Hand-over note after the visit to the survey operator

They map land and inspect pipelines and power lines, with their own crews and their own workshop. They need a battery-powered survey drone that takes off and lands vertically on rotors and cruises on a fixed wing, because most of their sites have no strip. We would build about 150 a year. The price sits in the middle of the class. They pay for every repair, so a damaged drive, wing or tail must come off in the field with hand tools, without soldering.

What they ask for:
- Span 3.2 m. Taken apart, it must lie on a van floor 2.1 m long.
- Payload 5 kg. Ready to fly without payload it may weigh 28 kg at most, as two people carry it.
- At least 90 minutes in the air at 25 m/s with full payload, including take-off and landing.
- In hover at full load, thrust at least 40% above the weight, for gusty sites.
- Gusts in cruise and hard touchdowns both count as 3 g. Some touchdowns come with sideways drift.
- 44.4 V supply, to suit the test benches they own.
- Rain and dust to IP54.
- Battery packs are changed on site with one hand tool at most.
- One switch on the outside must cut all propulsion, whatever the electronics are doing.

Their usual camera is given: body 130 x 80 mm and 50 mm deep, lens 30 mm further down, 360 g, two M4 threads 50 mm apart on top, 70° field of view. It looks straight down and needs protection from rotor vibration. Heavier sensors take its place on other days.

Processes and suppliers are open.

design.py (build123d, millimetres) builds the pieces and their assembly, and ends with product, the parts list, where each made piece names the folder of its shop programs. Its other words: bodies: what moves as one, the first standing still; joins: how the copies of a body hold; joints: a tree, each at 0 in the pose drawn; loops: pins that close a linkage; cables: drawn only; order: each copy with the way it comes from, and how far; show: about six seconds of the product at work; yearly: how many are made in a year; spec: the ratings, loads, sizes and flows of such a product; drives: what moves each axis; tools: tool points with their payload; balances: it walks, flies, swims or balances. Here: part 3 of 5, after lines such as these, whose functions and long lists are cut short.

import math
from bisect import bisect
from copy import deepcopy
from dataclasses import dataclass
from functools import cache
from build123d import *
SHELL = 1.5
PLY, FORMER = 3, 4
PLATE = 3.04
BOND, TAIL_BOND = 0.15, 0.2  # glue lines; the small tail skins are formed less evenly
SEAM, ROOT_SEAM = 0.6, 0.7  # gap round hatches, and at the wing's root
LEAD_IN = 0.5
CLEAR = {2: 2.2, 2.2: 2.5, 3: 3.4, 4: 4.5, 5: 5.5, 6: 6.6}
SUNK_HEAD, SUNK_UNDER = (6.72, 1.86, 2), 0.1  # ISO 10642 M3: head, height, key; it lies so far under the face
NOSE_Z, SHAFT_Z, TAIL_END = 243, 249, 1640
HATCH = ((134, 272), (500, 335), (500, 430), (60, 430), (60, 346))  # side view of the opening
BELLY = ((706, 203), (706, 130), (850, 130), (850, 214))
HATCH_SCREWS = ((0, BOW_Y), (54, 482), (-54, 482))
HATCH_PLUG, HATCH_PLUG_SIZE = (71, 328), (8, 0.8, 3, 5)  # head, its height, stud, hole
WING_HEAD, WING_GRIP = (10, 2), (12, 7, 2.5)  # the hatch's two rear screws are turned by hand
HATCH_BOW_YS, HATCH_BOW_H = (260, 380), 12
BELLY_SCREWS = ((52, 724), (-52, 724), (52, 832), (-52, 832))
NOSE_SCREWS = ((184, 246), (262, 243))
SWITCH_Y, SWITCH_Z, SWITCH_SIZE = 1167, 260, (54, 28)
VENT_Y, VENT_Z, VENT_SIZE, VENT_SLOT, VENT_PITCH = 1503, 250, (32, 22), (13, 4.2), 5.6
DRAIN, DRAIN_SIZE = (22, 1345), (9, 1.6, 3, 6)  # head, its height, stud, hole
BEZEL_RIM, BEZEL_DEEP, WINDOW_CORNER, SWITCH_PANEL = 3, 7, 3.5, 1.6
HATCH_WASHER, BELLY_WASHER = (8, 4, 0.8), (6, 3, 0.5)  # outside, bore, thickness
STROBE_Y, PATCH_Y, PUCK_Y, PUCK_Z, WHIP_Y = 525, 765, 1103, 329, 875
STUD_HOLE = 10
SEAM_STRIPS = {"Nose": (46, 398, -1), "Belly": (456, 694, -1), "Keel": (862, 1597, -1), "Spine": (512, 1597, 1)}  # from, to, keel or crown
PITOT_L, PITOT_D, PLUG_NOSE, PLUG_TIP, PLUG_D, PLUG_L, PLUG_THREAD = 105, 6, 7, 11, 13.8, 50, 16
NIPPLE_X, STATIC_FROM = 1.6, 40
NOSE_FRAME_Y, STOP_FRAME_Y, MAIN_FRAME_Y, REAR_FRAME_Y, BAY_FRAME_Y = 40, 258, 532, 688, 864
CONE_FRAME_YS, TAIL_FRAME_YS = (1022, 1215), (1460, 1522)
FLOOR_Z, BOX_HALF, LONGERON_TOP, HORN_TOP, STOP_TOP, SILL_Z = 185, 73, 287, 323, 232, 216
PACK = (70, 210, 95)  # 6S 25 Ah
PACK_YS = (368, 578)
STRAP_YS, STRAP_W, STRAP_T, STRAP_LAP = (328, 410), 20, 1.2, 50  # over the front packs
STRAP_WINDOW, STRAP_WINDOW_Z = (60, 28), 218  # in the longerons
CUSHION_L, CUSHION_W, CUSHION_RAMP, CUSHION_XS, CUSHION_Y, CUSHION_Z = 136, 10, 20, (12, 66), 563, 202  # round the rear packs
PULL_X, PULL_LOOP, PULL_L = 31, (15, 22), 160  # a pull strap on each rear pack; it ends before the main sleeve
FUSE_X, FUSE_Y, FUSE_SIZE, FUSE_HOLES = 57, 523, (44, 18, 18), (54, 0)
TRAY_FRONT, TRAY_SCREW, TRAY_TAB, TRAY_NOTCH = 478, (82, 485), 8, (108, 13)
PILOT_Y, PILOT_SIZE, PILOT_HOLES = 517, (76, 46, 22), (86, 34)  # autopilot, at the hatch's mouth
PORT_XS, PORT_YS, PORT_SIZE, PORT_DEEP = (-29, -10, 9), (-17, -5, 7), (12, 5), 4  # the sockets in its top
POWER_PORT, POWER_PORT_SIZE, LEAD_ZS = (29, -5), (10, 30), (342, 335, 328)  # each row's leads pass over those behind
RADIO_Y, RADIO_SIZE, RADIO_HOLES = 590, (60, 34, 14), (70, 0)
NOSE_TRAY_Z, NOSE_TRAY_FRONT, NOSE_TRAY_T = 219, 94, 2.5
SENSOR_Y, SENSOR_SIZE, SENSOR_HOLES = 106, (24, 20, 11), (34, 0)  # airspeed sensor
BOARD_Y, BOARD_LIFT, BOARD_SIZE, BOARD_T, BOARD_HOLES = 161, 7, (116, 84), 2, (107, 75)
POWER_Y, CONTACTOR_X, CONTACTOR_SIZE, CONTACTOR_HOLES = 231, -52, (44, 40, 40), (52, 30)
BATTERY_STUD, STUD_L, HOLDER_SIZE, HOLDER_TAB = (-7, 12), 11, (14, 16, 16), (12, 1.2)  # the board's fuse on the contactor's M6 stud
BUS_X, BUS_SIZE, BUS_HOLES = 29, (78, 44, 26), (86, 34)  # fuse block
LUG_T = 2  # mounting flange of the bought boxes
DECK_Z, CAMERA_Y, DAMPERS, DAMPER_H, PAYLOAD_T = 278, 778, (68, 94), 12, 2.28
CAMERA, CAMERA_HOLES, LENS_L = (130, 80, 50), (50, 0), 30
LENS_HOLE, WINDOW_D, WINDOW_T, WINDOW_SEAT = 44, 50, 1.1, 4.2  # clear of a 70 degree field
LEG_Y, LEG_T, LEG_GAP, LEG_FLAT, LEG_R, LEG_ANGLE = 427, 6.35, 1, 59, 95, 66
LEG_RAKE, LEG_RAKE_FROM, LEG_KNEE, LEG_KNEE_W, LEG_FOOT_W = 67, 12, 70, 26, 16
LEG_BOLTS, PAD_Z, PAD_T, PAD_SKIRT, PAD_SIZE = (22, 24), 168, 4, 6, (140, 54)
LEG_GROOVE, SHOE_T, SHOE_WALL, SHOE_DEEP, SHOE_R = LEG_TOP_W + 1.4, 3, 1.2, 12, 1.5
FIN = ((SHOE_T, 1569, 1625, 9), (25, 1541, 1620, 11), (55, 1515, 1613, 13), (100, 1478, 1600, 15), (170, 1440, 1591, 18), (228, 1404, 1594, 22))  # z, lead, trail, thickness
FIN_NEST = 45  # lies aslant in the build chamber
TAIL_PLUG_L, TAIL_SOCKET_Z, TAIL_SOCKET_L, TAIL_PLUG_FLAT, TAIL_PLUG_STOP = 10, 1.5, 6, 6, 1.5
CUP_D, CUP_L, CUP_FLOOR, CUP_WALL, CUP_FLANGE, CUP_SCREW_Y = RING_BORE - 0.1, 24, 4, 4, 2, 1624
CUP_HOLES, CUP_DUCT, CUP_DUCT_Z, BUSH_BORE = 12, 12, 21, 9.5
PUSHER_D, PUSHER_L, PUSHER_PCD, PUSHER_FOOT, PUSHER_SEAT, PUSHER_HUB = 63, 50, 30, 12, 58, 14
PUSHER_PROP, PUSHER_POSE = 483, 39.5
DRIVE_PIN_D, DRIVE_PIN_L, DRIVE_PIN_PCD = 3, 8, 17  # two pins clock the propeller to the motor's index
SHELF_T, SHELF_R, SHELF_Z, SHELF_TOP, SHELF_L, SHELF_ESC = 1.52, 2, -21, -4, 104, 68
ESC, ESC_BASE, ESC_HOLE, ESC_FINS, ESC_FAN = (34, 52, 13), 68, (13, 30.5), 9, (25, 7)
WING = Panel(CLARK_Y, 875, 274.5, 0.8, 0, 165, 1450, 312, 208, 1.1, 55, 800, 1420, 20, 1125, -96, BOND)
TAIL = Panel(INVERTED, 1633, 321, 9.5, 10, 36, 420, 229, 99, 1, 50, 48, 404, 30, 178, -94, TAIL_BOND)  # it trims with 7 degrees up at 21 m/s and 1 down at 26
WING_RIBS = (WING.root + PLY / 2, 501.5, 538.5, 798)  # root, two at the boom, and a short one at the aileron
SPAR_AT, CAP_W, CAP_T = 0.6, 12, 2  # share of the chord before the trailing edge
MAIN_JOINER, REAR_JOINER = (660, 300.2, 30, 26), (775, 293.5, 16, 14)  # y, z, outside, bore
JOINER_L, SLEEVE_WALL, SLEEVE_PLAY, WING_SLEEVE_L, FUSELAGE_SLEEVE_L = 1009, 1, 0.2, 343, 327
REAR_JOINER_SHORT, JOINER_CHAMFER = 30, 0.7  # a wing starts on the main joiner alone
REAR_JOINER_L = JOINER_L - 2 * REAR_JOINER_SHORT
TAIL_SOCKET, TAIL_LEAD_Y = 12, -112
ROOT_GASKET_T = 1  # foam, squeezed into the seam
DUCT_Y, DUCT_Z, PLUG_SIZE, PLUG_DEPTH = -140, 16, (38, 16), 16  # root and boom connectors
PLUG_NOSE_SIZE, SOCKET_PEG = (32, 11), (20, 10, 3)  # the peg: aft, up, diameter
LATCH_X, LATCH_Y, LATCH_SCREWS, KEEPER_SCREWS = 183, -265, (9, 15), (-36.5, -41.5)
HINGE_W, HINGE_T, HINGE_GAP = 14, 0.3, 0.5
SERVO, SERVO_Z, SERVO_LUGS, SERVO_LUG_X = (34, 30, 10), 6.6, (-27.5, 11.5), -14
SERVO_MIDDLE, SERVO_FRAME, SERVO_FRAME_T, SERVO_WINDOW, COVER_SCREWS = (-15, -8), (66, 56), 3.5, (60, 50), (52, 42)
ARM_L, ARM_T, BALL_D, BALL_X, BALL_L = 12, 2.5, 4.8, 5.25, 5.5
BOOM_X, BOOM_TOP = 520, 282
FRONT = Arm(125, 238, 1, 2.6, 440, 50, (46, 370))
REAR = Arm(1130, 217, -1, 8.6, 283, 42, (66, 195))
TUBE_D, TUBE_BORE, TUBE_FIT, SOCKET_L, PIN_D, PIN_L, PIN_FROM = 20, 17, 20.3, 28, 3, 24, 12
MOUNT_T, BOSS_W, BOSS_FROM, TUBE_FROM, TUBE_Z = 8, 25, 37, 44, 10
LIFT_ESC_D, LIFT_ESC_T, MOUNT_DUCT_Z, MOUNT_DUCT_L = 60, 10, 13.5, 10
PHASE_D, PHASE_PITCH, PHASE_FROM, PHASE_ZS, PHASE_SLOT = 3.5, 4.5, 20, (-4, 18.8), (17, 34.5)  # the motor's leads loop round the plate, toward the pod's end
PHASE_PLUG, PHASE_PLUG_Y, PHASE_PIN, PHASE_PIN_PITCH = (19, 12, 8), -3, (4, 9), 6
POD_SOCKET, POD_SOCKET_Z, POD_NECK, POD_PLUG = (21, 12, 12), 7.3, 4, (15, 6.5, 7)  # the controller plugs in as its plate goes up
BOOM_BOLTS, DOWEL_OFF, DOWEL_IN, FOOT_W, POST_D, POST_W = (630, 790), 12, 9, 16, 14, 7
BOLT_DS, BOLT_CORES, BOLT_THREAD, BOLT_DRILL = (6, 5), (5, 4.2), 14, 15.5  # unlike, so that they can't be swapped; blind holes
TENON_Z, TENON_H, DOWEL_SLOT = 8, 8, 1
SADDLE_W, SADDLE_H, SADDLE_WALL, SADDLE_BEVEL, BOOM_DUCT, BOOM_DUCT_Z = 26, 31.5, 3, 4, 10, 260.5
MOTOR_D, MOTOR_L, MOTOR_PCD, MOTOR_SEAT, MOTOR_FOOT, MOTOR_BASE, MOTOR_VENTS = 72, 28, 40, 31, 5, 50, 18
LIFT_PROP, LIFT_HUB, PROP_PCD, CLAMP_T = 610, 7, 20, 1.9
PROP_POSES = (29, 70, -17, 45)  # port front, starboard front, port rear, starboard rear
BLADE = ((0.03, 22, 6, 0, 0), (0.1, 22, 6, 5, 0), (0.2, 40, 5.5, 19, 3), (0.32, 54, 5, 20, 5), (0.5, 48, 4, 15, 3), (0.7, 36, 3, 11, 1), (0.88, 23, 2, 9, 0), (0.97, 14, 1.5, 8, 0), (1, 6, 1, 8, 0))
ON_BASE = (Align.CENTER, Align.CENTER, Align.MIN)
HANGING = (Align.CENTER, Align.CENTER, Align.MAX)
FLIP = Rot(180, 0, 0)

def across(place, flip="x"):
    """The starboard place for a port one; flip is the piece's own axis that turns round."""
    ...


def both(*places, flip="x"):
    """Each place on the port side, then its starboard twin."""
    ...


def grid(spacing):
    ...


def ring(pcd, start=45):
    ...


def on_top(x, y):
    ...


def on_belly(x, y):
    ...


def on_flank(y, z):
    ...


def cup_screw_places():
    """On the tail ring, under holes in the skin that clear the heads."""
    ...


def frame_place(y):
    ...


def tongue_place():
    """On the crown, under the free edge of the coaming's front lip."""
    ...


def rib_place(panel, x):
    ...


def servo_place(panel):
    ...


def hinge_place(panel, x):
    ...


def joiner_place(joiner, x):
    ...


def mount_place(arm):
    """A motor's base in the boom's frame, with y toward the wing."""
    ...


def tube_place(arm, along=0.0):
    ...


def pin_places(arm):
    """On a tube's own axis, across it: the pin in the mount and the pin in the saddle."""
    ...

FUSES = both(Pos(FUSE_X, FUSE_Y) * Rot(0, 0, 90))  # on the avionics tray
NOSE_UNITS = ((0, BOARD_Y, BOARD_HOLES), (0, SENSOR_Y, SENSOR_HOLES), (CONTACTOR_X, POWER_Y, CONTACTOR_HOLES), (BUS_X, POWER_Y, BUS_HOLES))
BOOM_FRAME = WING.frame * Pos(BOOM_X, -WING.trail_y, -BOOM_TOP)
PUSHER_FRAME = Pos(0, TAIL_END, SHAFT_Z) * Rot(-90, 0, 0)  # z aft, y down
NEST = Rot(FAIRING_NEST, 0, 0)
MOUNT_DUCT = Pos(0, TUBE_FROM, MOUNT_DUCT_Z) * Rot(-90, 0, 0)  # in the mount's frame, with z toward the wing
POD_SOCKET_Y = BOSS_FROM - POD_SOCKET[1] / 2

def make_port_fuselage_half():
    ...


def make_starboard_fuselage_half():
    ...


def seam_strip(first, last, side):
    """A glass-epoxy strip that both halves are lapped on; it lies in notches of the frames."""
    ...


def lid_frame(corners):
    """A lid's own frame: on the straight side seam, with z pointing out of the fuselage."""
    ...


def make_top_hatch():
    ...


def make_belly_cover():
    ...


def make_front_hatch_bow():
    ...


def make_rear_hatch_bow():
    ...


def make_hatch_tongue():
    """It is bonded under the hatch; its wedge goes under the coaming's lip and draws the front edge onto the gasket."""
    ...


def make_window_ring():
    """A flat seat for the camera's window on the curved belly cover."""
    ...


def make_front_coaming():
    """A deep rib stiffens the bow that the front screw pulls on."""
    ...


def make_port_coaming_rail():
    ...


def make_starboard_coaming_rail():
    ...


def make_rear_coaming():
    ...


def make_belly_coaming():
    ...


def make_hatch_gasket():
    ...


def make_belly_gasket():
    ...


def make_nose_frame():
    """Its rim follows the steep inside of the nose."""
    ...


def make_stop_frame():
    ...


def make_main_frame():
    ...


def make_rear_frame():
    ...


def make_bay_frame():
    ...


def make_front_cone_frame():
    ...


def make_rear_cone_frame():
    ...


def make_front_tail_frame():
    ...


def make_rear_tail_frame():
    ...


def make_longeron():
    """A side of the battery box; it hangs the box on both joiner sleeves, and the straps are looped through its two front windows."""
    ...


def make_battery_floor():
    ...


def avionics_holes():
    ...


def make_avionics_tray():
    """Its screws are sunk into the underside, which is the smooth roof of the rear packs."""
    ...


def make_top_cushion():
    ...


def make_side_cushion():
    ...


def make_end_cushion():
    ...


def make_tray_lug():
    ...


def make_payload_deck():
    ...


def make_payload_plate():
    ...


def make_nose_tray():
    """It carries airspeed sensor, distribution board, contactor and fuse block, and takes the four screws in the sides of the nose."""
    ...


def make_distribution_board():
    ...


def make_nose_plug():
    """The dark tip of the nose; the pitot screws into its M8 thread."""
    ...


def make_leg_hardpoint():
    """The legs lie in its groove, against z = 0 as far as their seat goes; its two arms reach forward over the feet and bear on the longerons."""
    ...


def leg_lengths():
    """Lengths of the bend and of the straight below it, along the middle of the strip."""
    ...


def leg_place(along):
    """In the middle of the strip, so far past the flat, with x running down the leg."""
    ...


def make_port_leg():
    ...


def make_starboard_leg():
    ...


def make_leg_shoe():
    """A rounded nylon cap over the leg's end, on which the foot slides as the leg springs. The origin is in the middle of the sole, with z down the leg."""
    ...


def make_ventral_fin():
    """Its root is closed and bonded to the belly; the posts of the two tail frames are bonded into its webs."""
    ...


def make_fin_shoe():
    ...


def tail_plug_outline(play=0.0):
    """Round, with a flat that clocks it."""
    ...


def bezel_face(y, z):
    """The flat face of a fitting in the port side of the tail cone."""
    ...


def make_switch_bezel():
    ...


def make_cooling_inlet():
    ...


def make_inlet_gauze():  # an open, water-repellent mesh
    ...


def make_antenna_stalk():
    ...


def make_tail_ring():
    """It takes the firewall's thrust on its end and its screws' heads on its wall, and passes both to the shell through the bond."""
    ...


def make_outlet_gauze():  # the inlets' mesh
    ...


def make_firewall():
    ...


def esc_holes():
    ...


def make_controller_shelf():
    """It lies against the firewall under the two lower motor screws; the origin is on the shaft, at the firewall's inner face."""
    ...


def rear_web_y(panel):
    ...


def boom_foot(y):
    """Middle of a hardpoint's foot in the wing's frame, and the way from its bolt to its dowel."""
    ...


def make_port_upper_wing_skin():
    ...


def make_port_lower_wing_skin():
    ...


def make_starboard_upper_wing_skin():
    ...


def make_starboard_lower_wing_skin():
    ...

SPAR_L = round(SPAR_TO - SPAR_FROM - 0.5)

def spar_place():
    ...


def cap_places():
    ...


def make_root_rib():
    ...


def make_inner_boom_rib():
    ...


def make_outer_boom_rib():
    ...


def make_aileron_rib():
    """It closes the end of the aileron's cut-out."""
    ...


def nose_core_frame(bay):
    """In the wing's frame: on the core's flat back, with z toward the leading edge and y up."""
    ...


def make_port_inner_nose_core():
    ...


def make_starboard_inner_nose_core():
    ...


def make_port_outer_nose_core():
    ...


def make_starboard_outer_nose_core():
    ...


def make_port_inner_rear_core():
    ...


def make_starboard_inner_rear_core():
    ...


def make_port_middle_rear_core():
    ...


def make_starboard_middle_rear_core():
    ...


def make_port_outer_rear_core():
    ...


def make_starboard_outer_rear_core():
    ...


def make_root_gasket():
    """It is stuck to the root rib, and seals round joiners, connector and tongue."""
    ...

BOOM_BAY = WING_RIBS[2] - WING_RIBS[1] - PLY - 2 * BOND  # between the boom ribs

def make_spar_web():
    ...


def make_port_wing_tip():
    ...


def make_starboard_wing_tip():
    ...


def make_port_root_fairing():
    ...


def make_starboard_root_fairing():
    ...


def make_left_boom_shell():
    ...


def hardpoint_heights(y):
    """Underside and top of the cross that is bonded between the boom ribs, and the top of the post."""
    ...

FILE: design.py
def boom_hardpoint(y):
    """The bolt is at the origin, the dowel toward +y; a tenon goes through each boom rib, and the rear dowel has a slot."""
    (low, high, top), span, bolt = hardpoint_heights(y), BOOM_BAY, CLEAR[BOLT_DS[BOOM_BOLTS.index(y)]]
    with BuildPart() as block:
        with BuildSketch():
            with Locations((0, DOWEL_OFF / 2)):
                SlotOverall(FOOT_W + DOWEL_OFF, FOOT_W, rotation=90)
        extrude(amount=high)
        with BuildSketch(Plane.XY.offset(low)) as cross:
            Rectangle(span, POST_W)
            with Locations((0, DOWEL_OFF / 2)):
                SlotOverall(FOOT_W + DOWEL_OFF, FOOT_W, rotation=90)
            fillet(cross.vertices().filter_by(lambda corner: abs(corner.X) < FOOT_W and abs(abs(corner.Y) - POST_W / 2) < 0.01), 5)
        extrude(amount=high - low)
        with Locations((0, 0, TENON_Z)):
            Box(span + 2 * PLATE, POST_W, TENON_H, align=ON_BASE)
        Cylinder(POST_D / 2, top, align=ON_BASE)
        with Locations(FLIP):
            CounterSinkHole(bolt / 2, bolt / 2 + LEAD_IN, top, 90)
        with Locations(Pos(0, DOWEL_OFF) * FLIP):
            CounterSinkHole(3.05, 3 + LEAD_IN + DOWEL_SLOT / 2 * (y == BOOM_BOLTS[1]), top, 90)
        if y == BOOM_BOLTS[1]:
            with BuildSketch():
                with Locations((0, DOWEL_OFF)):
                    SlotCenterToCenter(DOWEL_SLOT, 6.1, rotation=90)
            extrude(amount=DOWEL_IN, mode=Mode.SUBTRACT)
    return block.part


def make_front_boom_hardpoint():
    return boom_hardpoint(BOOM_BOLTS[0])


def make_rear_boom_hardpoint():
    return boom_hardpoint(BOOM_BOLTS[1])


def make_propeller_clamp():
    with BuildPart() as clamp:
        with BuildSketch():
            Circle(15)
            Circle(5.1, mode=Mode.SUBTRACT)
            with Locations(*ring(PROP_PCD)):
                Circle(CLEAR[3] / 2, mode=Mode.SUBTRACT)
        extrude(amount=CLAMP_T / 2, both=True)
    return clamp.part


# ================================================================ bought parts
CAP_HEADS = {2: (3.8, 1.5), 3: (5.5, 2.5), 4: (7, 3), 5: (8.5, 4), 6: (10, 5)}  # ISO 4762: head, key
BUTTON_HEADS = {3: (5.7, 1.65, 2), 4: (7.6, 2.2, 2.5), 5: (9.5, 2.75, 3)}  # ISO 7380: head, height, key
NUTS = {2: (4, 1.6, 0), 3: (5.5, 2.4, 1.6), 6: (10, 5.2, 0), 8: (13, 6.8, 2.4)}  # ISO 4032 and 10511: across flats, height, collar


@cache
def cap_screw(d, length):
    head, key = CAP_HEADS[d]
    with BuildPart() as screw:
        Cylinder(head / 2, d, align=ON_BASE)
        Cylinder(d / 2, length, align=HANGING)
        with BuildSketch(Plane.XY.offset(d)):
            RegularPolygon(key / 2, 6, major_radius=False)
        extrude(amount=-0.55 * d, mode=Mode.SUBTRACT)
    return screw.part


@cache
def button_screw(d, length):
    head, high, key = BUTTON_HEADS[d]
    with BuildPart() as screw:
        with BuildSketch(Plane.XZ):
            Polygon((0, -length), (d / 2, -length), (d / 2, 0), (head / 2, 0), (head / 2, 0.15 * high), (0.4 * head, 0.65 * high), (0.22 * head, high), (0, high), align=None)
        revolve(axis=Axis.Z)
        with BuildSketch(Plane.XY.offset(high)):
            RegularPolygon(key / 2, 6, major_radius=False)
        extrude(amount=-0.6 * high, mode=Mode.SUBTRACT)
    return screw.part


@cache
def sunk_screw(length):
    head, high, key = SUNK_HEAD
    with BuildPart() as screw:
        with BuildSketch(Plane.XZ):
            Polygon((0, -length), (1.5, -length), (1.5, -high), (head / 2, 0), (0, 0), align=None)
        revolve(axis=Axis.Z)
        with BuildSketch():
            RegularPolygon(key / 2, 6, major_radius=False)
        extrude(amount=-0.6 * high, mode=Mode.SUBTRACT)
    return screw.part


@cache
def tapping_screw():
    with BuildPart() as screw:
        with BuildSketch(Plane.XZ):
            Polygon((0, -6.5), (0.2, -6.5), (1.1, -4.74), (1.1, 0), (2.1, 0), (2.1, 1.06), (1.4, 1.83), (0, 1.83), align=None)
        revolve(axis=Axis.Z)
        with Locations(Pos(0, 0, 1.83), Pos(0, 0, 1.83) * Rot(0, 0, 90)):
            Box(2.2, 0.5, 1.6, mode=Mode.SUBTRACT)
    return screw.part


@cache
def nut(d):
    flats, high, collar = NUTS[d]
    with BuildPart() as hexagon:
        with BuildSketch():
            RegularPolygon(flats / 2, 6, major_radius=False)
        extrude(amount=high)
        if collar:
            Cylinder(0.47 * flats, high + collar, align=ON_BASE)
        Hole(d / 2)
    return hexagon.part


@cache
def tube(outside, bore, length, start=0.0):
    """Also washers and inserts; it runs along z from start."""
    with BuildPart() as length_of:
        with BuildSketch(Plane.XY.offset(start)):
            Circle(outside / 2)
            if bore:
                Circle(bore / 2, mode=Mode.SUBTRACT)
        extrude(amount=length)
    return length_of.part


def make_cable_bush():
    with BuildPart() as bush:
        Cylinder(CUP_DUCT / 2 + 1.2, 1, align=HANGING)
        Cylinder(CUP_DUCT / 2 - 0.05, CUP_FLOOR - 0.2, align=ON_BASE)
        Hole(BUSH_BORE / 2)
    return bush.part


def dowel_pin(d, length):
    with BuildPart() as dowel:
        Cylinder(d / 2, length, align=ON_BASE)
        chamfer(dowel.edges().filter_by(GeomType.CIRCLE), d / 10)
    return dowel.part


def chamfered_tube(outside, bore, length, lead_in, inside=False, pins=()):
    """A carbon tube with a lead-in at both ends, outside or in its bore."""
    with BuildPart() as pipe:
        Cylinder(outside / 2, length, align=ON_BASE)
        Hole(bore / 2)
        chamfer(pipe.edges().filter_by(GeomType.CIRCLE).group_by(SortBy.RADIUS)[0 if inside else -1], lead_in)
        for pin in pins:
            with Locations(pin):
                Cylinder(PIN_D / 2 + 0.03, 2 * outside, mode=Mode.SUBTRACT)
    return pipe.part


def boom_tube(arm):
    return chamfered_tube(TUBE_D, TUBE_BORE, arm.tube_l, LEAD_IN, pins=pin_places(arm))


def sleeve(joiner, length):
    return chamfered_tube(joiner[2] + 2 * SLEEVE_WALL, joiner[2] + SLEEVE_PLAY, length, LEAD_IN, inside=True)


def make_spar_cap():
    with BuildPart() as cap:
        Box(SPAR_L, CAP_W, CAP_T, align=(Align.MIN, Align.CENTER, Align.MIN))
    return cap.part


def make_lift_stator():
    with BuildPart() as stator:
        Cylinder(MOTOR_BASE / 2, MOTOR_L - 4, align=HANGING)
        with Locations((0, 0, -MOTOR_FOOT - 4)):
            Cylinder(MOTOR_D / 2 - 5, MOTOR_L - MOTOR_FOOT - 8, align=HANGING)
        Hole(5.05)
        with Locations(*ring(MOTOR_PCD)):
            Hole(2, MOTOR_FOOT + 3.5)
        with Locations((0, -PHASE_FROM)):
            Box(PHASE_SLOT[0] - 2, MOTOR_BASE, MOTOR_FOOT + 2, align=(Align.CENTER, Align.MAX, Align.MAX), mode=Mode.SUBTRACT)  # the leads' way out
    return stator.part


def make_lift_rotor():
    """The bell; it draws air through its four windows and throws it out of the slots round its rim."""
    r = MOTOR_D / 2
    with BuildPart() as rotor:
        with BuildSketch(Plane.XZ):
            Polygon((0, -1), (5, -1), (5, 3 - MOTOR_L), (r - 4.5, 3 - MOTOR_L), (r - 4.5, -MOTOR_FOOT - 2.5), (r, -MOTOR_FOOT - 2.5), (r, 2 - MOTOR_L), (r - 2, -MOTOR_L),
                    (14, -MOTOR_L), (14, -MOTOR_SEAT), (5, -MOTOR_SEAT), (5, -MOTOR_SEAT - LIFT_HUB - 1.5), (0, -MOTOR_SEAT - LIFT_HUB - 1.5), align=None)
        revolve(axis=Axis.Z)
        with BuildSketch(Plane.XY.offset(3 - MOTOR_L)):
            Circle(r - 6)
            Circle(15, mode=Mode.SUBTRACT)
            Rectangle(MOTOR_D, 4, rotation=41, mode=Mode.SUBTRACT)
            Rectangle(4, MOTOR_D, rotation=41, mode=Mode.SUBTRACT)
        extrude(amount=-3, mode=Mode.SUBTRACT)
        with Locations((0, 0, 4 - MOTOR_L)):
            with PolarLocations(r - 2, MOTOR_VENTS):
                Box(7, 7, 2, mode=Mode.SUBTRACT)
        with Locations(*[hole * Pos(0, 0, -MOTOR_L) for hole in ring(PROP_PCD)]):
            Cylinder(1.5, 8, mode=Mode.SUBTRACT)
    return rotor.part


def propeller(diameter, hand, hub_d, hub_h, bore, chord_scale=1.0, pitch_scale=1.0, drop_scale=1.0):
    """Two blades on a hub that hangs from z = 0; it pulls toward +z when it turns anticlockwise (hand 1) or clockwise (-1)."""
    sections = []
    for share, chord, thickness, pitch, drop in BLADE:
        place = Pos(share * diameter / 2, 0, -hub_h / 2 - drop * drop_scale) * Rot(hand * pitch * pitch_scale, 0, 0) * Plane.YZ.location
        half, t = chord * chord_scale / 2, thickness / 2
        points = [(half * math.cos(a), t * math.sin(a) * (1 + 0.25 * hand * math.cos(a))) for a in (k * math.pi / 6 for k in range(12))]
        sections.append(place * Face(Wire([Edge.make_spline(points, periodic=True, parameters=list(range(13)))])))
    with BuildPart() as blade:
        loft(sections)
    with BuildPart() as prop:
        Cylinder(hub_d / 2, hub_h, align=HANGING)
        with PolarLocations(0, 2):
            add(blade.part)
        Hole(bore / 2)
    return prop.part


def lift_propeller(hand):
    blank = propeller(LIFT_PROP, hand, 34, LIFT_HUB, 10.1)
    with BuildPart() as prop:
        add(blank)
        with Locations(*ring(PROP_PCD)):
            Cylinder(1.6, 3 * LIFT_HUB, mode=Mode.SUBTRACT)
    return prop.part


def drive_pins():
    return ring(DRIVE_PIN_PCD, 90)[::2]

def make_pusher_propeller():
    """The motor's two pins take its torque, so it can neither slip from its parking place nor undo the nut."""
    blank = propeller(PUSHER_PROP, 1, 28, PUSHER_HUB, 8.1, 0.68, 1.7, 0)
    with BuildPart() as prop:
        add(blank)
        with Locations(*drive_pins()):
            Hole(DRIVE_PIN_D / 2 + 0.05, DRIVE_PIN_L + 1)
    return prop.part


def make_pusher_stator():
    with BuildPart() as stator:
        Cylinder(19.5, PUSHER_FOOT, align=ON_BASE)
        with Locations((0, -CUP_DUCT_Z)):
            Hole(BUSH_BORE / 2)  # the leads' way out
        with Locations((0, 0, PUSHER_FOOT)):
            Cylinder(PUSHER_D / 2 - 4.5, PUSHER_L - PUSHER_FOOT - 5, align=ON_BASE)
        Hole(4.05)
        with Locations(*ring(PUSHER_PCD)):
            Cylinder(2, 18, mode=Mode.SUBTRACT)
    return stator.part


def make_pusher_rotor():
    r, end = PUSHER_D / 2, PUSHER_SEAT + PUSHER_HUB + 13
    with BuildPart() as rotor:
        with BuildSketch(Plane.XZ):
            Polygon((0, 2), (4, 2), (4, PUSHER_L - 4), (r - 4, PUSHER_L - 4), (r - 4, 4), (r, 4), (r, PUSHER_L - 5), (r - 5, PUSHER_L), (13, PUSHER_L), (12, PUSHER_SEAT), (4, PUSHER_SEAT), (4, end), (0, end), align=None)
        revolve(axis=Axis.Z)
        with Locations((0, 0, PUSHER_L - 2)):
            with PolarLocations(19.5, 6):
                Cylinder(5, 4.2, mode=Mode.SUBTRACT)
        with Locations(*[pin * Pos(0, 0, PUSHER_SEAT) for pin in drive_pins()]):
            Cylinder(DRIVE_PIN_D / 2, DRIVE_PIN_L, align=ON_BASE)
        chamfer(rotor.edges().filter_by_position(Axis.Z, PUSHER_SEAT + DRIVE_PIN_L - 0.1, PUSHER_SEAT + DRIVE_PIN_L + 0.1).filter_by(GeomType.CIRCLE), LEAD_IN)
    return rotor.part


def make_speed_controller():
    with BuildPart() as esc:
        Box(ESC[0], ESC_BASE, LUG_T, align=ON_BASE)
        Box(*ESC, align=ON_BASE)
        with Locations((0, 0, ESC[2])):
            with GridLocations(4, 0, 7, 1):
                Box(1, ESC[1], ESC_FINS, align=ON_BASE)
        with BuildSketch(Plane.XY.offset(ESC[2] + ESC_FINS)):
            RectangleRounded(ESC_FAN[0], ESC_FAN[0], 2)
            Circle(ESC_FAN[0] / 2 - 1, mode=Mode.SUBTRACT)
            Circle(ESC_FAN[0] / 4)
        extrude(amount=ESC_FAN[1])
        with Locations(*esc_holes()):
            Cylinder(CLEAR[3] / 2, 3 * LUG_T, mode=Mode.SUBTRACT)
    return esc.part


def phase_pins():
    """At the face of the motor's plug, in the mount's frame, with z toward the wing."""
    return [Pos(k * PHASE_PIN_PITCH, PHASE_PLUG_Y, PHASE_ZS[1]) * Rot(-90, 0, 0) for k in (-1, 0, 1)]


def make_lift_controller():
    """In the mount's frame. The motor's socket lies on top between the fins; the supply plug stands on a step toward the wing."""
    top, step, (wide, long, _) = PLATE + LIFT_ESC_T, POD_SOCKET_Z - 0.3, POD_SOCKET
    with BuildPart() as esc:
        with Locations((0, 0, PLATE)):
            Cylinder(LIFT_ESC_D / 2, LIFT_ESC_T, align=ON_BASE)
        chamfer(esc.edges().filter_by(GeomType.CIRCLE), 1)
        with Locations((0, -MOTOR_BASE / 2, 0)):
            Box(PHASE_SLOT[0], 20, 40, align=(Align.CENTER, Align.MAX, Align.MIN), mode=Mode.SUBTRACT)
        with Locations((0, BOSS_FROM - long - 0.5, step)):
            Box(wide + 1, 20, 40, align=(Align.CENTER, Align.MIN, Align.MIN), mode=Mode.SUBTRACT)
        with BuildSketch(Plane.XY.offset(PLATE)):
            RectangleRounded(wide - 1, BOSS_FROM - 0.5, 5, align=(Align.CENTER, Align.MIN))
        extrude(amount=step - PLATE)
        with BuildSketch(Plane.XY.offset(step)):
            with Locations((0, POD_SOCKET_Y)):
                SlotOverall(*POD_PLUG[:2])
        extrude(amount=POD_PLUG[2])
        chamfer(esc.edges().group_by(Axis.Z)[-1], 1)
        for x, fin in ((20, 38), (23.5, 30), (27, 18)):
            with Locations((x, 0, top), (-x, 0, top)):
                Box(1.2, fin, 7, align=ON_BASE)
        with Locations((0, PHASE_PLUG_Y, top)):
            Box(PHASE_PLUG[0], 16, PHASE_ZS[1] + PHASE_PLUG[2] / 2 - top, align=(Align.CENTER, Align.MIN, Align.MIN))
        with Locations(*phase_pins()):
            Cylinder(PHASE_PIN[0] / 2, PHASE_PIN[1] + 1, align=ON_BASE, mode=Mode.SUBTRACT)
        with Locations(*ring(MOTOR_PCD)):
            Hole(CLEAR[4] / 2)
    return esc.part


def make_motor_plug():
    """In the mount's frame, on the motor's three leads; its sprung pins grip in the controller."""
    with BuildPart() as plug:
        with Locations((0, PHASE_PLUG_Y, PHASE_ZS[1])):
            Box(*PHASE_PLUG, align=(Align.CENTER, Align.MAX, Align.CENTER))
        fillet(plug.edges().filter_by(Axis.Y), 2)
        with Locations(*phase_pins()):
            Cylinder(PHASE_PIN[0] / 2, PHASE_PIN[1], align=ON_BASE)
        chamfer(plug.edges().group_by(Axis.Y)[-1], LEAD_IN)
    return plug.part


def make_pod_socket():
    """In the mount's frame; it faces down, and the neck that the boom's leads enter by lies in the mount's duct."""
    wide, long, high = POD_SOCKET
    with BuildPart() as socket:
        with BuildSketch(Plane.XY.offset(POD_SOCKET_Z)):
            with Locations((0, POD_SOCKET_Y)):
                RectangleRounded(wide - 2 * BOND, long - 2 * BOND, 5 - BOND)
        extrude(amount=high)
        with Locations(MOUNT_DUCT * Pos(0, 0, BOSS_FROM + POD_NECK - TUBE_FROM)):
            Cylinder(BOOM_DUCT / 2 - 0.1, POD_NECK + 2, align=HANGING)
        with BuildSketch(Plane.XY.offset(POD_SOCKET_Z)):
            with Locations((0, POD_SOCKET_Y)):
                SlotOverall(POD_PLUG[0] + 0.6, POD_PLUG[1] + 0.6)
        extrude(amount=POD_PLUG[2], mode=Mode.SUBTRACT)
    return socket.part


def make_tail_plug():
    with BuildPart() as plug:
        extrude(tail_plug_outline(0.1), amount=-TAIL_PLUG_L)
        with BuildSketch():
            SlotOverall(12, 7)
        extrude(amount=TAIL_SOCKET_Z + TAIL_SOCKET_L - 1.5)
        chamfer(plug.edges().group_by(Axis.Z)[-1], 1)
    return plug.part


def make_tail_socket():
    with BuildPart() as socket:
        extrude(tail_plug_outline(0.1), amount=TAIL_SOCKET_L)
        with BuildSketch():
            SlotOverall(12.6, 7.6)
        extrude(amount=TAIL_SOCKET_L - 1, mode=Mode.SUBTRACT)
    return socket.part


def flanged_box(size, holes):
    with BuildPart() as box:
        with BuildSketch():
            RectangleRounded(holes[0] + 8, size[1], 3)
            with Locations(*grid(holes)):
                Circle(CLEAR[3] / 2, mode=Mode.SUBTRACT)
        extrude(amount=LUG_T)
        with BuildSketch():
            RectangleRounded(*size[:2], 3)
        extrude(amount=size[2])
    return box.part


def make_autopilot():
    case = flanged_box(PILOT_SIZE, PILOT_HOLES)
    with BuildPart() as pilot:
        add(case)
        with BuildSketch(Plane.XY.offset(PILOT_SIZE[2])):
            with Locations(*[(x, y) for x in PORT_XS for y in PORT_YS]):
                Rectangle(*PORT_SIZE)
            with Locations(POWER_PORT):
                Rectangle(*POWER_PORT_SIZE)
        extrude(amount=-PORT_DEEP, mode=Mode.SUBTRACT)
    return pilot.part


def make_contactor():
    case = flanged_box(CONTACTOR_SIZE, CONTACTOR_HOLES)
    with BuildPart() as contactor:
        add(case)
        with Locations((*BATTERY_STUD, CONTACTOR_SIZE[2])):
            Cylinder(3, STUD_L, align=ON_BASE)
    return contactor.part


def make_board_fuse():
    """The origin is on the battery stud, under whose nut its copper tab lies."""
    wide, thick = HOLDER_TAB
    with BuildPart() as holder:
        with BuildSketch():
            with Locations((0, -wide / 2)):
                SlotCenterToCenter(wide, wide, rotation=90)
            Circle(CLEAR[6] / 2, mode=Mode.SUBTRACT)
        extrude(amount=thick)
        with BuildSketch():
            with Locations((0, -wide / 2 - 2)):
                RectangleRounded(*HOLDER_SIZE[:2], 2, align=(Align.CENTER, Align.MAX))
        extrude(amount=HOLDER_SIZE[2])
    return holder.part


def make_battery():
    with BuildPart() as pack:
        Box(*PACK, align=ON_BASE)
        fillet(pack.edges().filter_by(Axis.Y), 4)
    return pack.part


def make_battery_strap():
    """Each end goes down beside the packs, out through a longeron's window, and back over the top onto itself. The origin is on top of the packs."""
    t, bar = STRAP_T, STRAP_WINDOW_Z + STRAP_WINDOW[1] / 2 - FLOOR_Z - PACK[2]
    side, outside = PACK[0], BOX_HALF + PLY + 0.3
    with BuildPart() as strap:
        with BuildSketch(Plane.XZ):
            Polygon((0, 0), (side, 0), (side, bar - t), (outside + t, bar - t), (outside + t, 2 * t), (side - STRAP_LAP, 2 * t), (side - STRAP_LAP, t), (0, t), align=None)
            Polygon((side + t, bar), (outside, bar), (outside, t), (side + t, t), align=None, mode=Mode.SUBTRACT)
            mirror(about=Plane.YZ)
        extrude(amount=STRAP_W / 2, both=True)
    return strap.part


def make_pull_strap():
    """Webbing, stuck along the top of a rear pack, with a finger loop at the front; the origin is on the pack's front top edge."""
    (long, high), t = PULL_LOOP, STRAP_T
    with BuildPart() as strap:
        with BuildSketch(Plane.YZ):
            Polygon((1, 0), (PULL_L, 0), (PULL_L, t), (1, t), align=None)
            with Locations((1 + long / 2, high / 2)):
                RectangleRounded(long, high, 5)
                RectangleRounded(long - 2 * t, high - 2 * t, 5 - t, mode=Mode.SUBTRACT)
        extrude(amount=STRAP_W / 2, both=True)
    return strap.part


def make_camera():
    with BuildPart() as camera:
        Box(*CAMERA, align=HANGING)
        fillet(camera.edges().filter_by(Axis.Z), 10)
        with Locations((0, 0, -CAMERA[2])):
            Cylinder(24, LENS_L - 8, align=HANGING)
            Cylinder(13, LENS_L, align=HANGING)
        with Locations(*grid(CAMERA_HOLES)):
            Cylinder(2, 16, mode=Mode.SUBTRACT)
    return camera.part


def make_damper():
    """On four of them the camera swings at 32 Hz and takes under a fifth of the rotors' shake; 5 kg sinks 3.1, short of the stops."""
    with BuildPart() as damper:
        Cylinder(8, DAMPER_H, align=HANGING)
        with Locations((0, 0, -DAMPER_H / 2)):
            Torus(9, 4, mode=Mode.SUBTRACT)
        Cylinder(1.5, 8, align=ON_BASE)
        with Locations((0, 0, -DAMPER_H)):
            Cylinder(1.5, 14, mode=Mode.SUBTRACT)
    return damper.part


def make_pitot_tube():
    """One bore takes the total pressure from the tip, the other the static pressure from two holes in the side."""
    tip = PITOT_L - PLUG_NOSE
    with BuildPart() as pitot:
        with BuildSketch(Plane.XZ):
            Polygon((0, -12), (4, -12), (4, 0), (5, 0), (5, 2), (PITOT_D / 2, 6), (PITOT_D / 2, tip - 4), (1.6, tip), (1.2, tip), (1.2, tip - 10), (0, tip - 10), align=None)
        revolve(axis=Axis.Z)
        for side, end in ((1, tip - 6), (-1, tip - STATIC_FROM + 1)):
            with Locations((side * NIPPLE_X, 0, -22)):
                Cylinder(1, 10, align=ON_BASE)
                Cylinder(0.6, end + 22, align=ON_BASE, mode=Mode.SUBTRACT)
        with Locations(Pos(-NIPPLE_X, 0, tip - STATIC_FROM) * Rot(90, 0, 0)):
            Cylinder(0.5, PITOT_D, mode=Mode.SUBTRACT)
    return pitot.part


def studded_disc(d, high, stud, hole=STUD_HOLE):
    with BuildPart() as disc:
        Cylinder(d / 2, high, align=ON_BASE)
        fillet(disc.edges().sort_by(Axis.Z)[-1], high / 2)
        Cylinder(hole / 2 - BOND, stud, align=HANGING)
    return disc.part


def make_drain_plug():
    blank = studded_disc(*DRAIN_SIZE)
    with BuildPart() as plug:
        add(blank)
        Hole(1.5)
    return plug.part


def make_hatch_thumb_screw():
    long, high, thick = WING_GRIP
    with BuildPart() as screw:
        Cylinder(2, 8, align=HANGING)
        Cylinder(WING_HEAD[0] / 2, WING_HEAD[1], align=ON_BASE)
        with BuildSketch(Plane.YZ):
            with Locations((0, 1)):
                RectangleRounded(long, high - 1, 2.5, align=(Align.CENTER, Align.MIN))
        extrude(amount=thick / 2, both=True)
    return screw.part


def make_whip_antenna():
    base = studded_disc(14, 3, 7)
    with BuildPart() as whip:
        add(base)
        with Locations(Pos(0, 0, 2) * Rot(38, 0, 0)):
            Cylinder(2.5, 60, align=ON_BASE)
    return whip.part


def make_rocker_switch():
    with BuildPart() as switch:
        Box(21, 15, 2, align=ON_BASE)
        Box(19, 12.7, 11, align=HANGING)
        with Locations((9, 0, -5), (-9, 0, -5)):
            Box(2, 6, 8, mode=Mode.SUBTRACT)
        with BuildSketch(Plane.XZ):  # two tabs that spring out behind the panel
            Polygon((8.7, -9), (9.5, -9), (10, -SWITCH_PANEL - 0.05), (9.2, -SWITCH_PANEL - 0.05), align=None)
            mirror(about=Plane.YZ)
        extrude(amount=2.5, both=True)
        with Locations((7, 0, -11), (0, 0, -11), (-7, 0, -11)):
            Box(0.8, 4.8, 6.1, align=HANGING)
        with BuildSketch(Plane.XZ):
            Polygon((-8.3, 2), (8.3, 2), (8.3, 5), (-8.3, 3), align=None)
        extrude(amount=5, both=True)
    return switch.part


def connector(deep, male, shoulder=0.0):
    """Half of a keyed blind-mate connector, two power and six signal pins; it mates at z = 0 and lies behind it. A shoulder has a peg for each boom rib."""
    (long, wide), (peg_y, peg_z, peg_d) = PLUG_NOSE_SIZE, SOCKET_PEG
    with BuildPart() as half:
        with BuildSketch():
            RectangleRounded(PLUG_SIZE[1] - 0.3, PLUG_SIZE[0] - 0.3, 3.5)
        extrude(amount=-deep)
        if shoulder:
            with Locations((0, -2, -3)):
                Box(shoulder, PLUG_SIZE[0] + 4, deep - 3, align=HANGING)
            with Locations(Pos(0, -peg_y, -peg_z) * Rot(0, 90, 0)):
                Cylinder(peg_d / 2, shoulder + 2 * PLATE)
        with BuildSketch():
            SlotOverall(*((long, wide) if male else (long + 0.5, wide + 0.5)), rotation=90)
        extrude(amount=6 if male else -6.5, mode=Mode.ADD if male else Mode.SUBTRACT)
        if male:
            chamfer(half.edges().group_by(Axis.Z)[-1], 1.5)
    return half.part


def make_wing_latch():
    with BuildPart() as latch:
        with Locations((2, 0, 0)):
            Box(34, 11, 1, align=ON_BASE)
        with BuildSketch(Plane.XZ):
            Polygon((-15, 1), (5, 1), (5, 3), (-6, 5.5), (-15, 5), align=None)
        extrude(amount=4.5, both=True)
        with BuildSketch(Plane.XY.offset(2)):
            with Locations((-21.5, 0)):
                RectangleRounded(25, 12, 2)
                Rectangle(22, 8.8, mode=Mode.SUBTRACT)
        extrude(amount=1.5)
        with Locations(*[(x, 0) for x in LATCH_SCREWS]):
            Cylinder(CLEAR[2.2] / 2, 4, mode=Mode.SUBTRACT)
    return latch.part


def make_latch_keeper():
    with BuildPart() as keeper:
        with Locations((-36.5, 0, 0)):
            Box(16, 8, 1, align=ON_BASE)
        with BuildSketch(Plane.XZ):
            Polygon((-32.5, 1), (-28.5, 1), (-30, 5), (-32.5, 5), align=None)
        extrude(amount=4, both=True)
        with Locations(*[(x, 0) for x in KEEPER_SCREWS]):
            Cylinder(CLEAR[2.2] / 2, 4, mode=Mode.SUBTRACT)
    return keeper.part


def make_locking_screw():
    with BuildPart() as screw:
        Cylinder(2.5, 20, align=HANGING)
        Cylinder(4.5, 8, align=ON_BASE)
        with BuildSketch(Plane.XZ) as grip:
            Polygon((-2.5, 7), (2.5, 7), (2.5, 20), (7, 29), (2, 48), (-2, 48), (-7, 29), (-2.5, 20), align=None)
            fillet(grip.vertices().group_by(Axis.Y)[2], 8)
        extrude(amount=2, both=True)
    return screw.part


def make_servo_case():
    """The origin is on the shaft, which runs along x."""
    with BuildPart() as case:
        with Locations((-4 - SERVO[0] / 2, SERVO_MIDDLE[1], 0)):
            Box(*SERVO)
        with Locations((SERVO_LUG_X, SERVO_MIDDLE[1], 0)):
            Box(7, SERVO[1] + 14, LUG_T)
        with Locations(Pos(-4, 0, 0) * Rot(0, 90, 0)):
            Cylinder(4.5, 4)
            Cylinder(2.55, 12, mode=Mode.SUBTRACT)
        with Locations(*[(SERVO_LUG_X, y) for y in SERVO_LUGS]):
            Cylinder(CLEAR[2.2] / 2, 4, mode=Mode.SUBTRACT)
    return case.part


def make_servo_arm():
    with BuildPart() as arm:
        with BuildSketch(Plane.YZ):
            Circle(4)
            with Locations((0, -ARM_L / 2)):
                SlotCenterToCenter(ARM_L, 5.5, rotation=90)
            with Locations((0, -ARM_L)):
                Circle(1, mode=Mode.SUBTRACT)
        extrude(amount=ARM_T)
        with BuildSketch(Plane.YZ):
            Circle(2.5)  # 25-tooth spline
        extrude(amount=-9.5)
    return arm.part


def make_link_ball():
    with BuildPart() as ball:
        Sphere(BALL_D / 2)
        Cylinder(1.6, BALL_L)
        Hole(1.05)
    return ball.part


def link_pins(panel):
    """The balls on the servo arm and on the horn, in the servo's frame."""
    return Vector(BALL_X, 0, SERVO_Z - ARM_L), Vector(BALL_X, -panel.flap - panel.servo_y, -ARM_L)


def pushrod(panel):
    first, last = link_pins(panel)
    length = (last - first).length
    with BuildPart() as rod:
        with Locations(*[Pos(0, y, 0) * Rot(0, 90, 0) for y in (0, length)]):
            Cylinder(3.5, 3)
        with Locations(*[Pos(0, y, 0) * Rot(90, 0, 0) for y in (9, length - 9)]):
            Cylinder(1.45, 12)
        with Locations(Pos(0, length / 2, 0) * Rot(90, 0, 0)):
            Cylinder(1, length - 20)
        with Locations((0, 0, 0), (0, length, 0)):
            Sphere(BALL_D / 2 + 0.05, mode=Mode.SUBTRACT)
    return rod.part


# ================================================================ assembly
PANELS = (WING, TAIL)
BOOMS = both(BOOM_FRAME)
MOTORS = [boom * Pos(0, arm.hub_y, arm.base_z) for arm in (FRONT, REAR) for boom in BOOMS]
MOUNTS = [boom * mount_place(arm) for arm in (FRONT, REAR) for boom in BOOMS]
ROTORS = [motor * Rot(0, 0, pose) for motor, pose in zip(MOTORS, PROP_POSES)]
PUSHER_ROTOR = PUSHER_FRAME * Rot(0, 0, PUSHER_POSE)
SHELF = Pos(0, TAIL_END - CUP_FLOOR, SHAFT_Z)
CONTROLLER = SHELF * Pos(0, -SHELF_ESC, SHELF_Z + SHELF_T)
TRAY_TOP, BOARD_Z = LONGERON_TOP + PLY, NOSE_TRAY_Z + NOSE_TRAY_T + BOARD_LIFT
PAYLOAD_Z = DECK_Z - PLY / 2 - DAMPER_H - PAYLOAD_T
ROOT_PLUG = WING.frame * Pos(WING.root - ROOT_SEAM, DUCT_Y, DUCT_Z) * Rot(0, 90, 0)
SIDEWAYS = Rot(0, 90, 0)
STUD = Pos(CONTACTOR_X, POWER_Y, BOARD_Z + CONTACTOR_SIZE[2]) * Pos(*BATTERY_STUD)
INLET = bezel_face(VENT_Y, VENT_Z)
SHOE = Pos(0, LEG_Y - LEG_RAKE, PAD_Z) * leg_place(sum(leg_lengths()) + SHOE_T / 2) * SIDEWAYS


def on_booms(*places):
    return [boom * place for place in places for boom in BOOMS]


def at_servos(*places, flip="x"):
    """Port and starboard aileron, then port and starboard ruddervator; at each of them all the places."""
    return [twin(servo_place(panel) * place) for panel in PANELS for twin in (lambda p: p, lambda p: across(p, flip)) for place in places]


def at_links(end, x):
    return [twin for panel in PANELS for twin in both(servo_place(panel) * Pos(x, link_pins(panel)[end].Y, link_pins(panel)[end].Z) * SIDEWAYS)]


def pushrod_place(panel):
    first, last = link_pins(panel)
    return servo_place(panel) * Pos(first) * Rot(math.degrees(math.atan2(last.Z - first.Z, last.Y - first.Y)), 0, 0)


def flap_place(panel):
    return hinge_place(panel, (panel.flap_from + panel.flap_to) / 2)


def web_place(panel):
    return panel.frame * Plane.XZ.offset(-rear_web_y(panel)).location


def tail_tube_place(row):
    return TAIL.frame * Pos(TAIL_SOCKET, *row[:2]) * SIDEWAYS


def hardpoint_place(y):
    return WING.frame * Pos(BOOM_X, y - WING.trail_y, 0) * Rot(0, 0, 0 if boom_foot(y)[1] > 0 else 180)


def bolt_seats():
    return both(*[hardpoint_place(y) * Pos(0, 0, hardpoint_heights(y)[2]) for y in BOOM_BOLTS])


def cross_pin_places():
    """Port boom, then starboard boom; on each the front tube's two, then the rear tube's."""
    return [boom * tube_place(arm) * pin * Pos(0, 0, -PIN_L / 2) for boom in BOOMS for arm in (FRONT, REAR) for pin in pin_places(arm)]


def nose_tray_holes():
    return [Pos(x, y, BOARD_Z) * hole for x, y, spacing in NOSE_UNITS for hole in grid(spacing)]


def nose_screw_places():
    return both(*[on_flank(y, z) for y, z in NOSE_SCREWS])


if __name__ == "__main__":
    insert_m3, insert_m4, sunk = tube(4, 3, 4, -4), tube(5, 4, 6, -6), Pos(0, 0, -SHELL - 0.4)
    left_shell, stator, rotor = make_left_boom_shell(), make_lift_stator(), make_lift_rotor()
    clockwise, anticlockwise, clamp = lift_propeller(-1), lift_propeller(1), make_propeller_clamp()

    def placed(part, places):
        return [place * part for place in places]

    assembly = Compound(children=[
        Location() * make_port_fuselage_half(),  # Port fuselage half-1
        Location() * make_starboard_fuselage_half(),  # Starboard fuselage half-1
        Location() * seam_strip(*SEAM_STRIPS["Nose"]),  # Nose seam strip-1
        Location() * seam_strip(*SEAM_STRIPS["Belly"]),  # Belly seam strip-1
        Location() * seam_strip(*SEAM_STRIPS["Keel"]),  # Keel seam strip-1
        Location() * seam_strip(*SEAM_STRIPS["Spine"]),  # Spine seam strip-1
        lid_frame(HATCH) * make_top_hatch(),  # Top hatch-1
        frame_place(HATCH_BOW_YS[0]) * make_front_hatch_bow(),  # Front hatch bow-1
        frame_place(HATCH_BOW_YS[1]) * make_rear_hatch_bow(),  # Rear hatch bow-1
        tongue_place() * make_hatch_tongue(),  # Hatch tongue-1
        lid_frame(BELLY) * make_belly_cover(),  # Belly cover-1
        Location() * make_front_coaming(),  # Front coaming-1
        Location() * make_port_coaming_rail(),  # Port coaming rail-1
        Location() * make_starboard_coaming_rail(),  # Starboard coaming rail-1
        Location() * make_rear_coaming(),  # Rear coaming-1
        Location() * make_belly_coaming(),  # Belly coaming-1
        Location() * make_hatch_gasket(),  # Hatch gasket-1
        Location() * make_belly_gasket(),  # Belly gasket-1
        *placed(insert_m4, [on_top(*spot) * sunk for spot in HATCH_SCREWS]),  # Hatch insert
        *placed(tube(*HATCH_WASHER), [on_top(*spot) for spot in HATCH_SCREWS]),  # Hatch washer
        on_top(*HATCH_SCREWS[0]) * Pos(0, 0, HATCH_WASHER[2]) * button_screw(4, 8),  # Hatch screw-1
        *placed(make_hatch_thumb_screw(), [on_top(*spot) * Pos(0, 0, HATCH_WASHER[2]) for spot in HATCH_SCREWS[1:]]),  # Hatch thumb screw
        *placed(studded_disc(*HATCH_PLUG_SIZE), both(on_top(*HATCH_PLUG))),  # Hatch plug
        *placed(make_drain_plug(), both(on_belly(*DRAIN))),  # Drain plug
        *placed(insert_m3, [on_belly(*spot) * sunk for spot in BELLY_SCREWS]),  # Belly insert
        *placed(tube(*BELLY_WASHER), [on_belly(*spot) for spot in BELLY_SCREWS]),  # Belly washer
        *placed(button_screw(3, 6), [on_belly(*spot) * Pos(0, 0, BELLY_WASHER[2]) for spot in BELLY_SCREWS]),  # Belly screw
        on_belly(0, CAMERA_Y) * make_window_ring(),  # Window ring-1
        on_belly(0, CAMERA_Y) * Pos(0, 0, -WINDOW_SEAT - 0.05) * tube(WINDOW_D, 0, WINDOW_T, -WINDOW_T),  # Camera window-1
        Location() * make_nose_frame(),  # Nose frame-1
        frame_place(STOP_FRAME_Y) * make_stop_frame(),  # Stop frame-1
        frame_place(MAIN_FRAME_Y) * make_main_frame(),  # Main frame-1
        frame_place(REAR_FRAME_Y) * make_rear_frame(),  # Rear frame-1
        frame_place(BAY_FRAME_Y) * make_bay_frame(),  # Bay frame-1
        frame_place(CONE_FRAME_YS[0]) * make_front_cone_frame(),  # Front cone frame-1
        frame_place(CONE_FRAME_YS[1]) * make_rear_cone_frame(),  # Rear cone frame-1
        frame_place(TAIL_FRAME_YS[0]) * make_front_tail_frame(),  # Front tail frame-1
        frame_place(TAIL_FRAME_YS[1]) * make_rear_tail_frame(),  # Rear tail frame-1
        *placed(make_longeron(), both(Plane.YZ.offset(BOX_HALF + PLY / 2).location, flip="z")),  # Longeron
        Pos(0, 0, FLOOR_Z - PLY / 2) * make_battery_floor(),  # Battery floor-1
        Pos(0, 0, DECK_Z) * make_payload_deck(),  # Payload deck-1
        joiner_place(MAIN_JOINER, -FUSELAGE_SLEEVE_L / 2) * sleeve(MAIN_JOINER, FUSELAGE_SLEEVE_L),  # Main fuselage sleeve-1
        joiner_place(REAR_JOINER, -FUSELAGE_SLEEVE_L / 2) * sleeve(REAR_JOINER, FUSELAGE_SLEEVE_L),  # Rear fuselage sleeve-1
        joiner_place(MAIN_JOINER, -JOINER_L / 2) * chamfered_tube(*MAIN_JOINER[2:], JOINER_L, JOINER_CHAMFER),  # Main joiner-1
        joiner_place(REAR_JOINER, -REAR_JOINER_L / 2) * chamfered_tube(*REAR_JOINER[2:], REAR_JOINER_L, JOINER_CHAMFER),  # Rear joiner-1
        WING.frame * NEST.inverse() * make_port_root_fairing(),  # Port root fairing-1
        across(WING.frame * NEST.inverse()) * make_starboard_root_fairing(),  # Starboard root fairing-1
        *placed(connector(PLUG_DEPTH, True), both(ROOT_PLUG)),  # Root plug
        Pos(0, 0, NOSE_Z) * Rot(90, 0, 0) * make_nose_plug(),  # Nose plug-1
        Pos(0, -PLUG_NOSE, NOSE_Z) * Rot(90, 0, 0) * make_pitot_tube(),  # Pitot tube-1
        Location() * make_nose_tray(),  # Nose tray-1
        *placed(insert_m3, [place * sunk for place in nose_screw_places()]),  # Nose insert
        *placed(button_screw(3, 6), nose_screw_places()),  # Nose screw
        *placed(insert_m3, nose_tray_holes()),  # Board insert
        Pos(0, BOARD_Y, BOARD_Z) * make_distribution_board(),  # Distribution board-1
        Pos(0, SENSOR_Y, BOARD_Z) * flanged_box(SENSOR_SIZE, SENSOR_HOLES),  # Airspeed sensor-1
        Pos(CONTACTOR_X, POWER_Y, BOARD_Z) * make_contactor(),  # Contactor-1
        STUD * make_board_fuse(),  # Board fuse-1
        STUD * Pos(0, 0, HOLDER_TAB[1]) * nut(6),  # Stud nut-1
        Pos(BUS_X, POWER_Y, BOARD_Z) * flanged_box(BUS_SIZE, BUS_HOLES),  # Fuse block-1
        *placed(button_screw(3, 6), [hole * Pos(0, 0, BOARD_T) for hole in nose_tray_holes()]),  # Board screw
        Pos(0, 0, LONGERON_TOP + PLY / 2) * make_avionics_tray(),  # Avionics tray-1
        *placed(make_top_cushion(), both(*[Plane((x, CUSHION_Y, LONGERON_TOP), (0, 1, 0), (-1, 0, 0)).location for x in CUSHION_XS])),  # Top cushion
        *placed(make_side_cushion(), both(Pos(BOX_HALF, CUSHION_Y, CUSHION_Z) * Rot(0, 0, 90))),  # Side cushion
        Pos(0, REAR_FRAME_Y, CUSHION_Z) * Rot(0, 0, 180) * make_end_cushion(),  # End cushion-1
        *placed(make_tray_lug(), both(Pos(*TRAY_SCREW, LONGERON_TOP), flip="y")),  # Tray lug
        *placed(insert_m3, both(Pos(*TRAY_SCREW, LONGERON_TOP))),  # Tray insert
        *placed(button_screw(3, 8), both(Pos(*TRAY_SCREW, TRAY_TOP))),  # Tray screw
        Pos(0, PILOT_Y, TRAY_TOP) * make_autopilot(),  # Autopilot-1
        Pos(0, RADIO_Y, TRAY_TOP) * flanged_box(RADIO_SIZE, RADIO_HOLES),  # Radio-1
        *placed(flanged_box(FUSE_SIZE, FUSE_HOLES), [Pos(0, 0, TRAY_TOP) * fuse for fuse in FUSES]),  # Main fuse
        *placed(sunk_screw(10), [Pos(0, 0, LONGERON_TOP + SUNK_UNDER) * hole * FLIP for hole in avionics_holes()]),  # Avionics screw
        *placed(nut(3), [Pos(0, 0, TRAY_TOP + LUG_T) * hole for hole in avionics_holes()]),  # Avionics nut
        *placed(make_battery(), both(*[Pos(PACK[0] / 2, y, FLOOR_Z) for y in PACK_YS])),  # Battery
        *placed(make_battery_strap(), [Pos(0, y, FLOOR_Z + PACK[2]) for y in STRAP_YS]),  # Battery strap
        *placed(make_pull_strap(), both(Pos(PULL_X, PACK_YS[1] - PACK[1] / 2, FLOOR_Z + PACK[2]))),  # Pull strap
        *placed(make_damper(), [Pos(0, CAMERA_Y, DECK_Z - PLY / 2) * hole for hole in grid(DAMPERS)]),  # Damper
        *placed(nut(3), [Pos(0, CAMERA_Y, DECK_Z + PLY / 2) * hole for hole in grid(DAMPERS)]),  # Damper nut
        *placed(button_screw(3, 8), [Pos(0, CAMERA_Y, PAYLOAD_Z) * hole * FLIP for hole in grid(DAMPERS)]),  # Damper screw
        Pos(0, CAMERA_Y, PAYLOAD_Z + PAYLOAD_T / 2) * make_payload_plate(),  # Payload plate-1
        Pos(0, CAMERA_Y, PAYLOAD_Z) * make_camera(),  # Camera-1
        *placed(button_screw(4, 8), [Pos(0, CAMERA_Y, PAYLOAD_Z + PAYLOAD_T) * hole for hole in grid(CAMERA_HOLES)]),  # Camera screw
        Pos(0, LEG_Y, PAD_Z) * make_leg_hardpoint(),  # Leg hardpoint-1
        Pos(0, LEG_Y, PAD_Z) * make_port_leg(),  # Port leg-1
        Pos(0, LEG_Y, PAD_Z) * make_starboard_leg(),  # Starboard leg-1

        *placed(button_screw(5, 16), [Pos(0, LEG_Y, PAD_Z - LEG_T) * hole * FLIP for hole in grid(LEG_BOLTS)]),  # Leg bolt
        *placed(make_leg_shoe(), both(SHOE)),  # Leg shoe
        Rot(FIN_NEST, 0, 0) * make_ventral_fin(),  # Ventral fin-1
        Pos(0, (FIN[0][1] + FIN[0][2]) / 2, SHOE_T / 2) * make_fin_shoe(),  # Fin shoe-1
        on_top(0, STROBE_Y) * studded_disc(26, 3, 7),  # Strobe lamp-1
        on_top(0, PATCH_Y) * studded_disc(44, 4, 7),  # Patch antenna-1
        Pos(0, PUCK_Y, PUCK_Z) * make_antenna_stalk(),  # Antenna stalk-1
        Pos(0, PUCK_Y, PUCK_Z) * studded_disc(52, 11, 10),  # Antenna puck-1
        on_belly(0, WHIP_Y) * make_whip_antenna(),  # Whip antenna-1
        bezel_face(SWITCH_Y, SWITCH_Z) * make_switch_bezel(),  # Switch bezel-1
        bezel_face(SWITCH_Y, SWITCH_Z) * Rot(0, 0, 90) * make_rocker_switch(),  # Arming switch-1
        *placed(make_cooling_inlet(), both(INLET, flip="y")),  # Cooling inlet
        *placed(make_inlet_gauze(), both(INLET * Pos(0, 0, -BEZEL_DEEP - HINGE_T / 2), flip="y")),  # Inlet gauze
        # pusher
        PUSHER_FRAME * make_tail_ring(),  # Tail ring-1
        PUSHER_FRAME * make_firewall(),  # Firewall-1
        PUSHER_FRAME * Pos(0, 0, HINGE_T / 2) * make_outlet_gauze(),  # Outlet gauze-1
        *placed(button_screw(3, 6), both(*cup_screw_places())),  # Firewall screw
        PUSHER_FRAME * Pos(0, -CUP_DUCT_Z, -CUP_FLOOR) * make_cable_bush(),  # Cable bush-1
        SHELF * make_controller_shelf(),  # Controller shelf-1
        PUSHER_FRAME * make_pusher_stator(),  # Pusher stator-1
        PUSHER_ROTOR * make_pusher_rotor(),  # Pusher rotor-1
        *placed(cap_screw(4, 12), [PUSHER_FRAME * hole * Pos(0, 0, -CUP_FLOOR - SHELF_T * (k < 2)) * FLIP for k, hole in enumerate(ring(PUSHER_PCD))]),  # Pusher screw
        PUSHER_ROTOR * Pos(0, 0, PUSHER_SEAT) * FLIP * make_pusher_propeller(),  # Pusher propeller-1
        PUSHER_ROTOR * Pos(0, 0, PUSHER_SEAT + PUSHER_HUB) * tube(16, 8.4, 1.6),  # Pusher washer-1
        PUSHER_ROTOR * Pos(0, 0, PUSHER_SEAT + PUSHER_HUB + 1.6) * nut(8),  # Pusher nut-1
        CONTROLLER * make_speed_controller(),  # Speed controller-1
        *placed(button_screw(3, 8), [CONTROLLER * hole * Pos(0, 0, LUG_T) for hole in esc_holes()]),  # Controller screw
        *placed(nut(3), [CONTROLLER * hole * Pos(0, 0, -SHELF_T) * FLIP for hole in esc_holes()]),  # Controller nut
        # wings
        WING.frame * WING.chord_plane * make_port_upper_wing_skin(),  # Port upper wing skin-1
        WING.frame * WING.chord_plane * make_port_lower_wing_skin(),  # Port lower wing skin-1
        across(WING.frame * WING.chord_plane) * make_starboard_upper_wing_skin(),  # Starboard upper wing skin-1
        across(WING.frame * WING.chord_plane) * make_starboard_lower_wing_skin(),  # Starboard lower wing skin-1
        WING.frame * make_port_wing_tip(),  # Port wing tip-1
        across(WING.frame) * make_starboard_wing_tip(),  # Starboard wing tip-1
        *placed(make_root_rib(), both(rib_place(WING, WING_RIBS[0]), flip="z")),  # Root rib
        *placed(make_root_gasket(), both(rib_place(WING, WING.root - ROOT_GASKET_T / 2), flip="z")),  # Root gasket
        *placed(make_inner_boom_rib(), both(rib_place(WING, WING_RIBS[1]), flip="z")),  # Inner boom rib
        *placed(make_outer_boom_rib(), both(rib_place(WING, WING_RIBS[2]), flip="z")),  # Outer boom rib
        *placed(make_aileron_rib(), both(rib_place(WING, WING_RIBS[3]), flip="z")),  # Aileron rib
        WING.frame * nose_core_frame("inner") * make_port_inner_nose_core(),  # Port inner nose core-1
        across(WING.frame * nose_core_frame("inner")) * make_starboard_inner_nose_core(),  # Starboard inner nose core-1
        WING.frame * nose_core_frame("outer") * make_port_outer_nose_core(),  # Port outer nose core-1
        across(WING.frame * nose_core_frame("outer")) * make_starboard_outer_nose_core(),  # Starboard outer nose core-1
        WING.frame * make_port_inner_rear_core(),  # Port inner rear core-1
        across(WING.frame) * make_starboard_inner_rear_core(),  # Starboard inner rear core-1
        WING.frame * make_port_middle_rear_core(),  # Port middle rear core-1
        across(WING.frame) * make_starboard_middle_rear_core(),  # Starboard middle rear core-1
        WING.frame * make_port_outer_rear_core(),  # Port outer rear core-1
        across(WING.frame) * make_starboard_outer_rear_core(),  # Starboard outer rear core-1
        *placed(make_spar_web(), both(WING.frame * spar_place() * Plane.XZ.location, flip="z")),  # Spar web
        *placed(make_spar_cap(), both(*[WING.frame * place for place in cap_places()], flip="y")),  # Spar cap
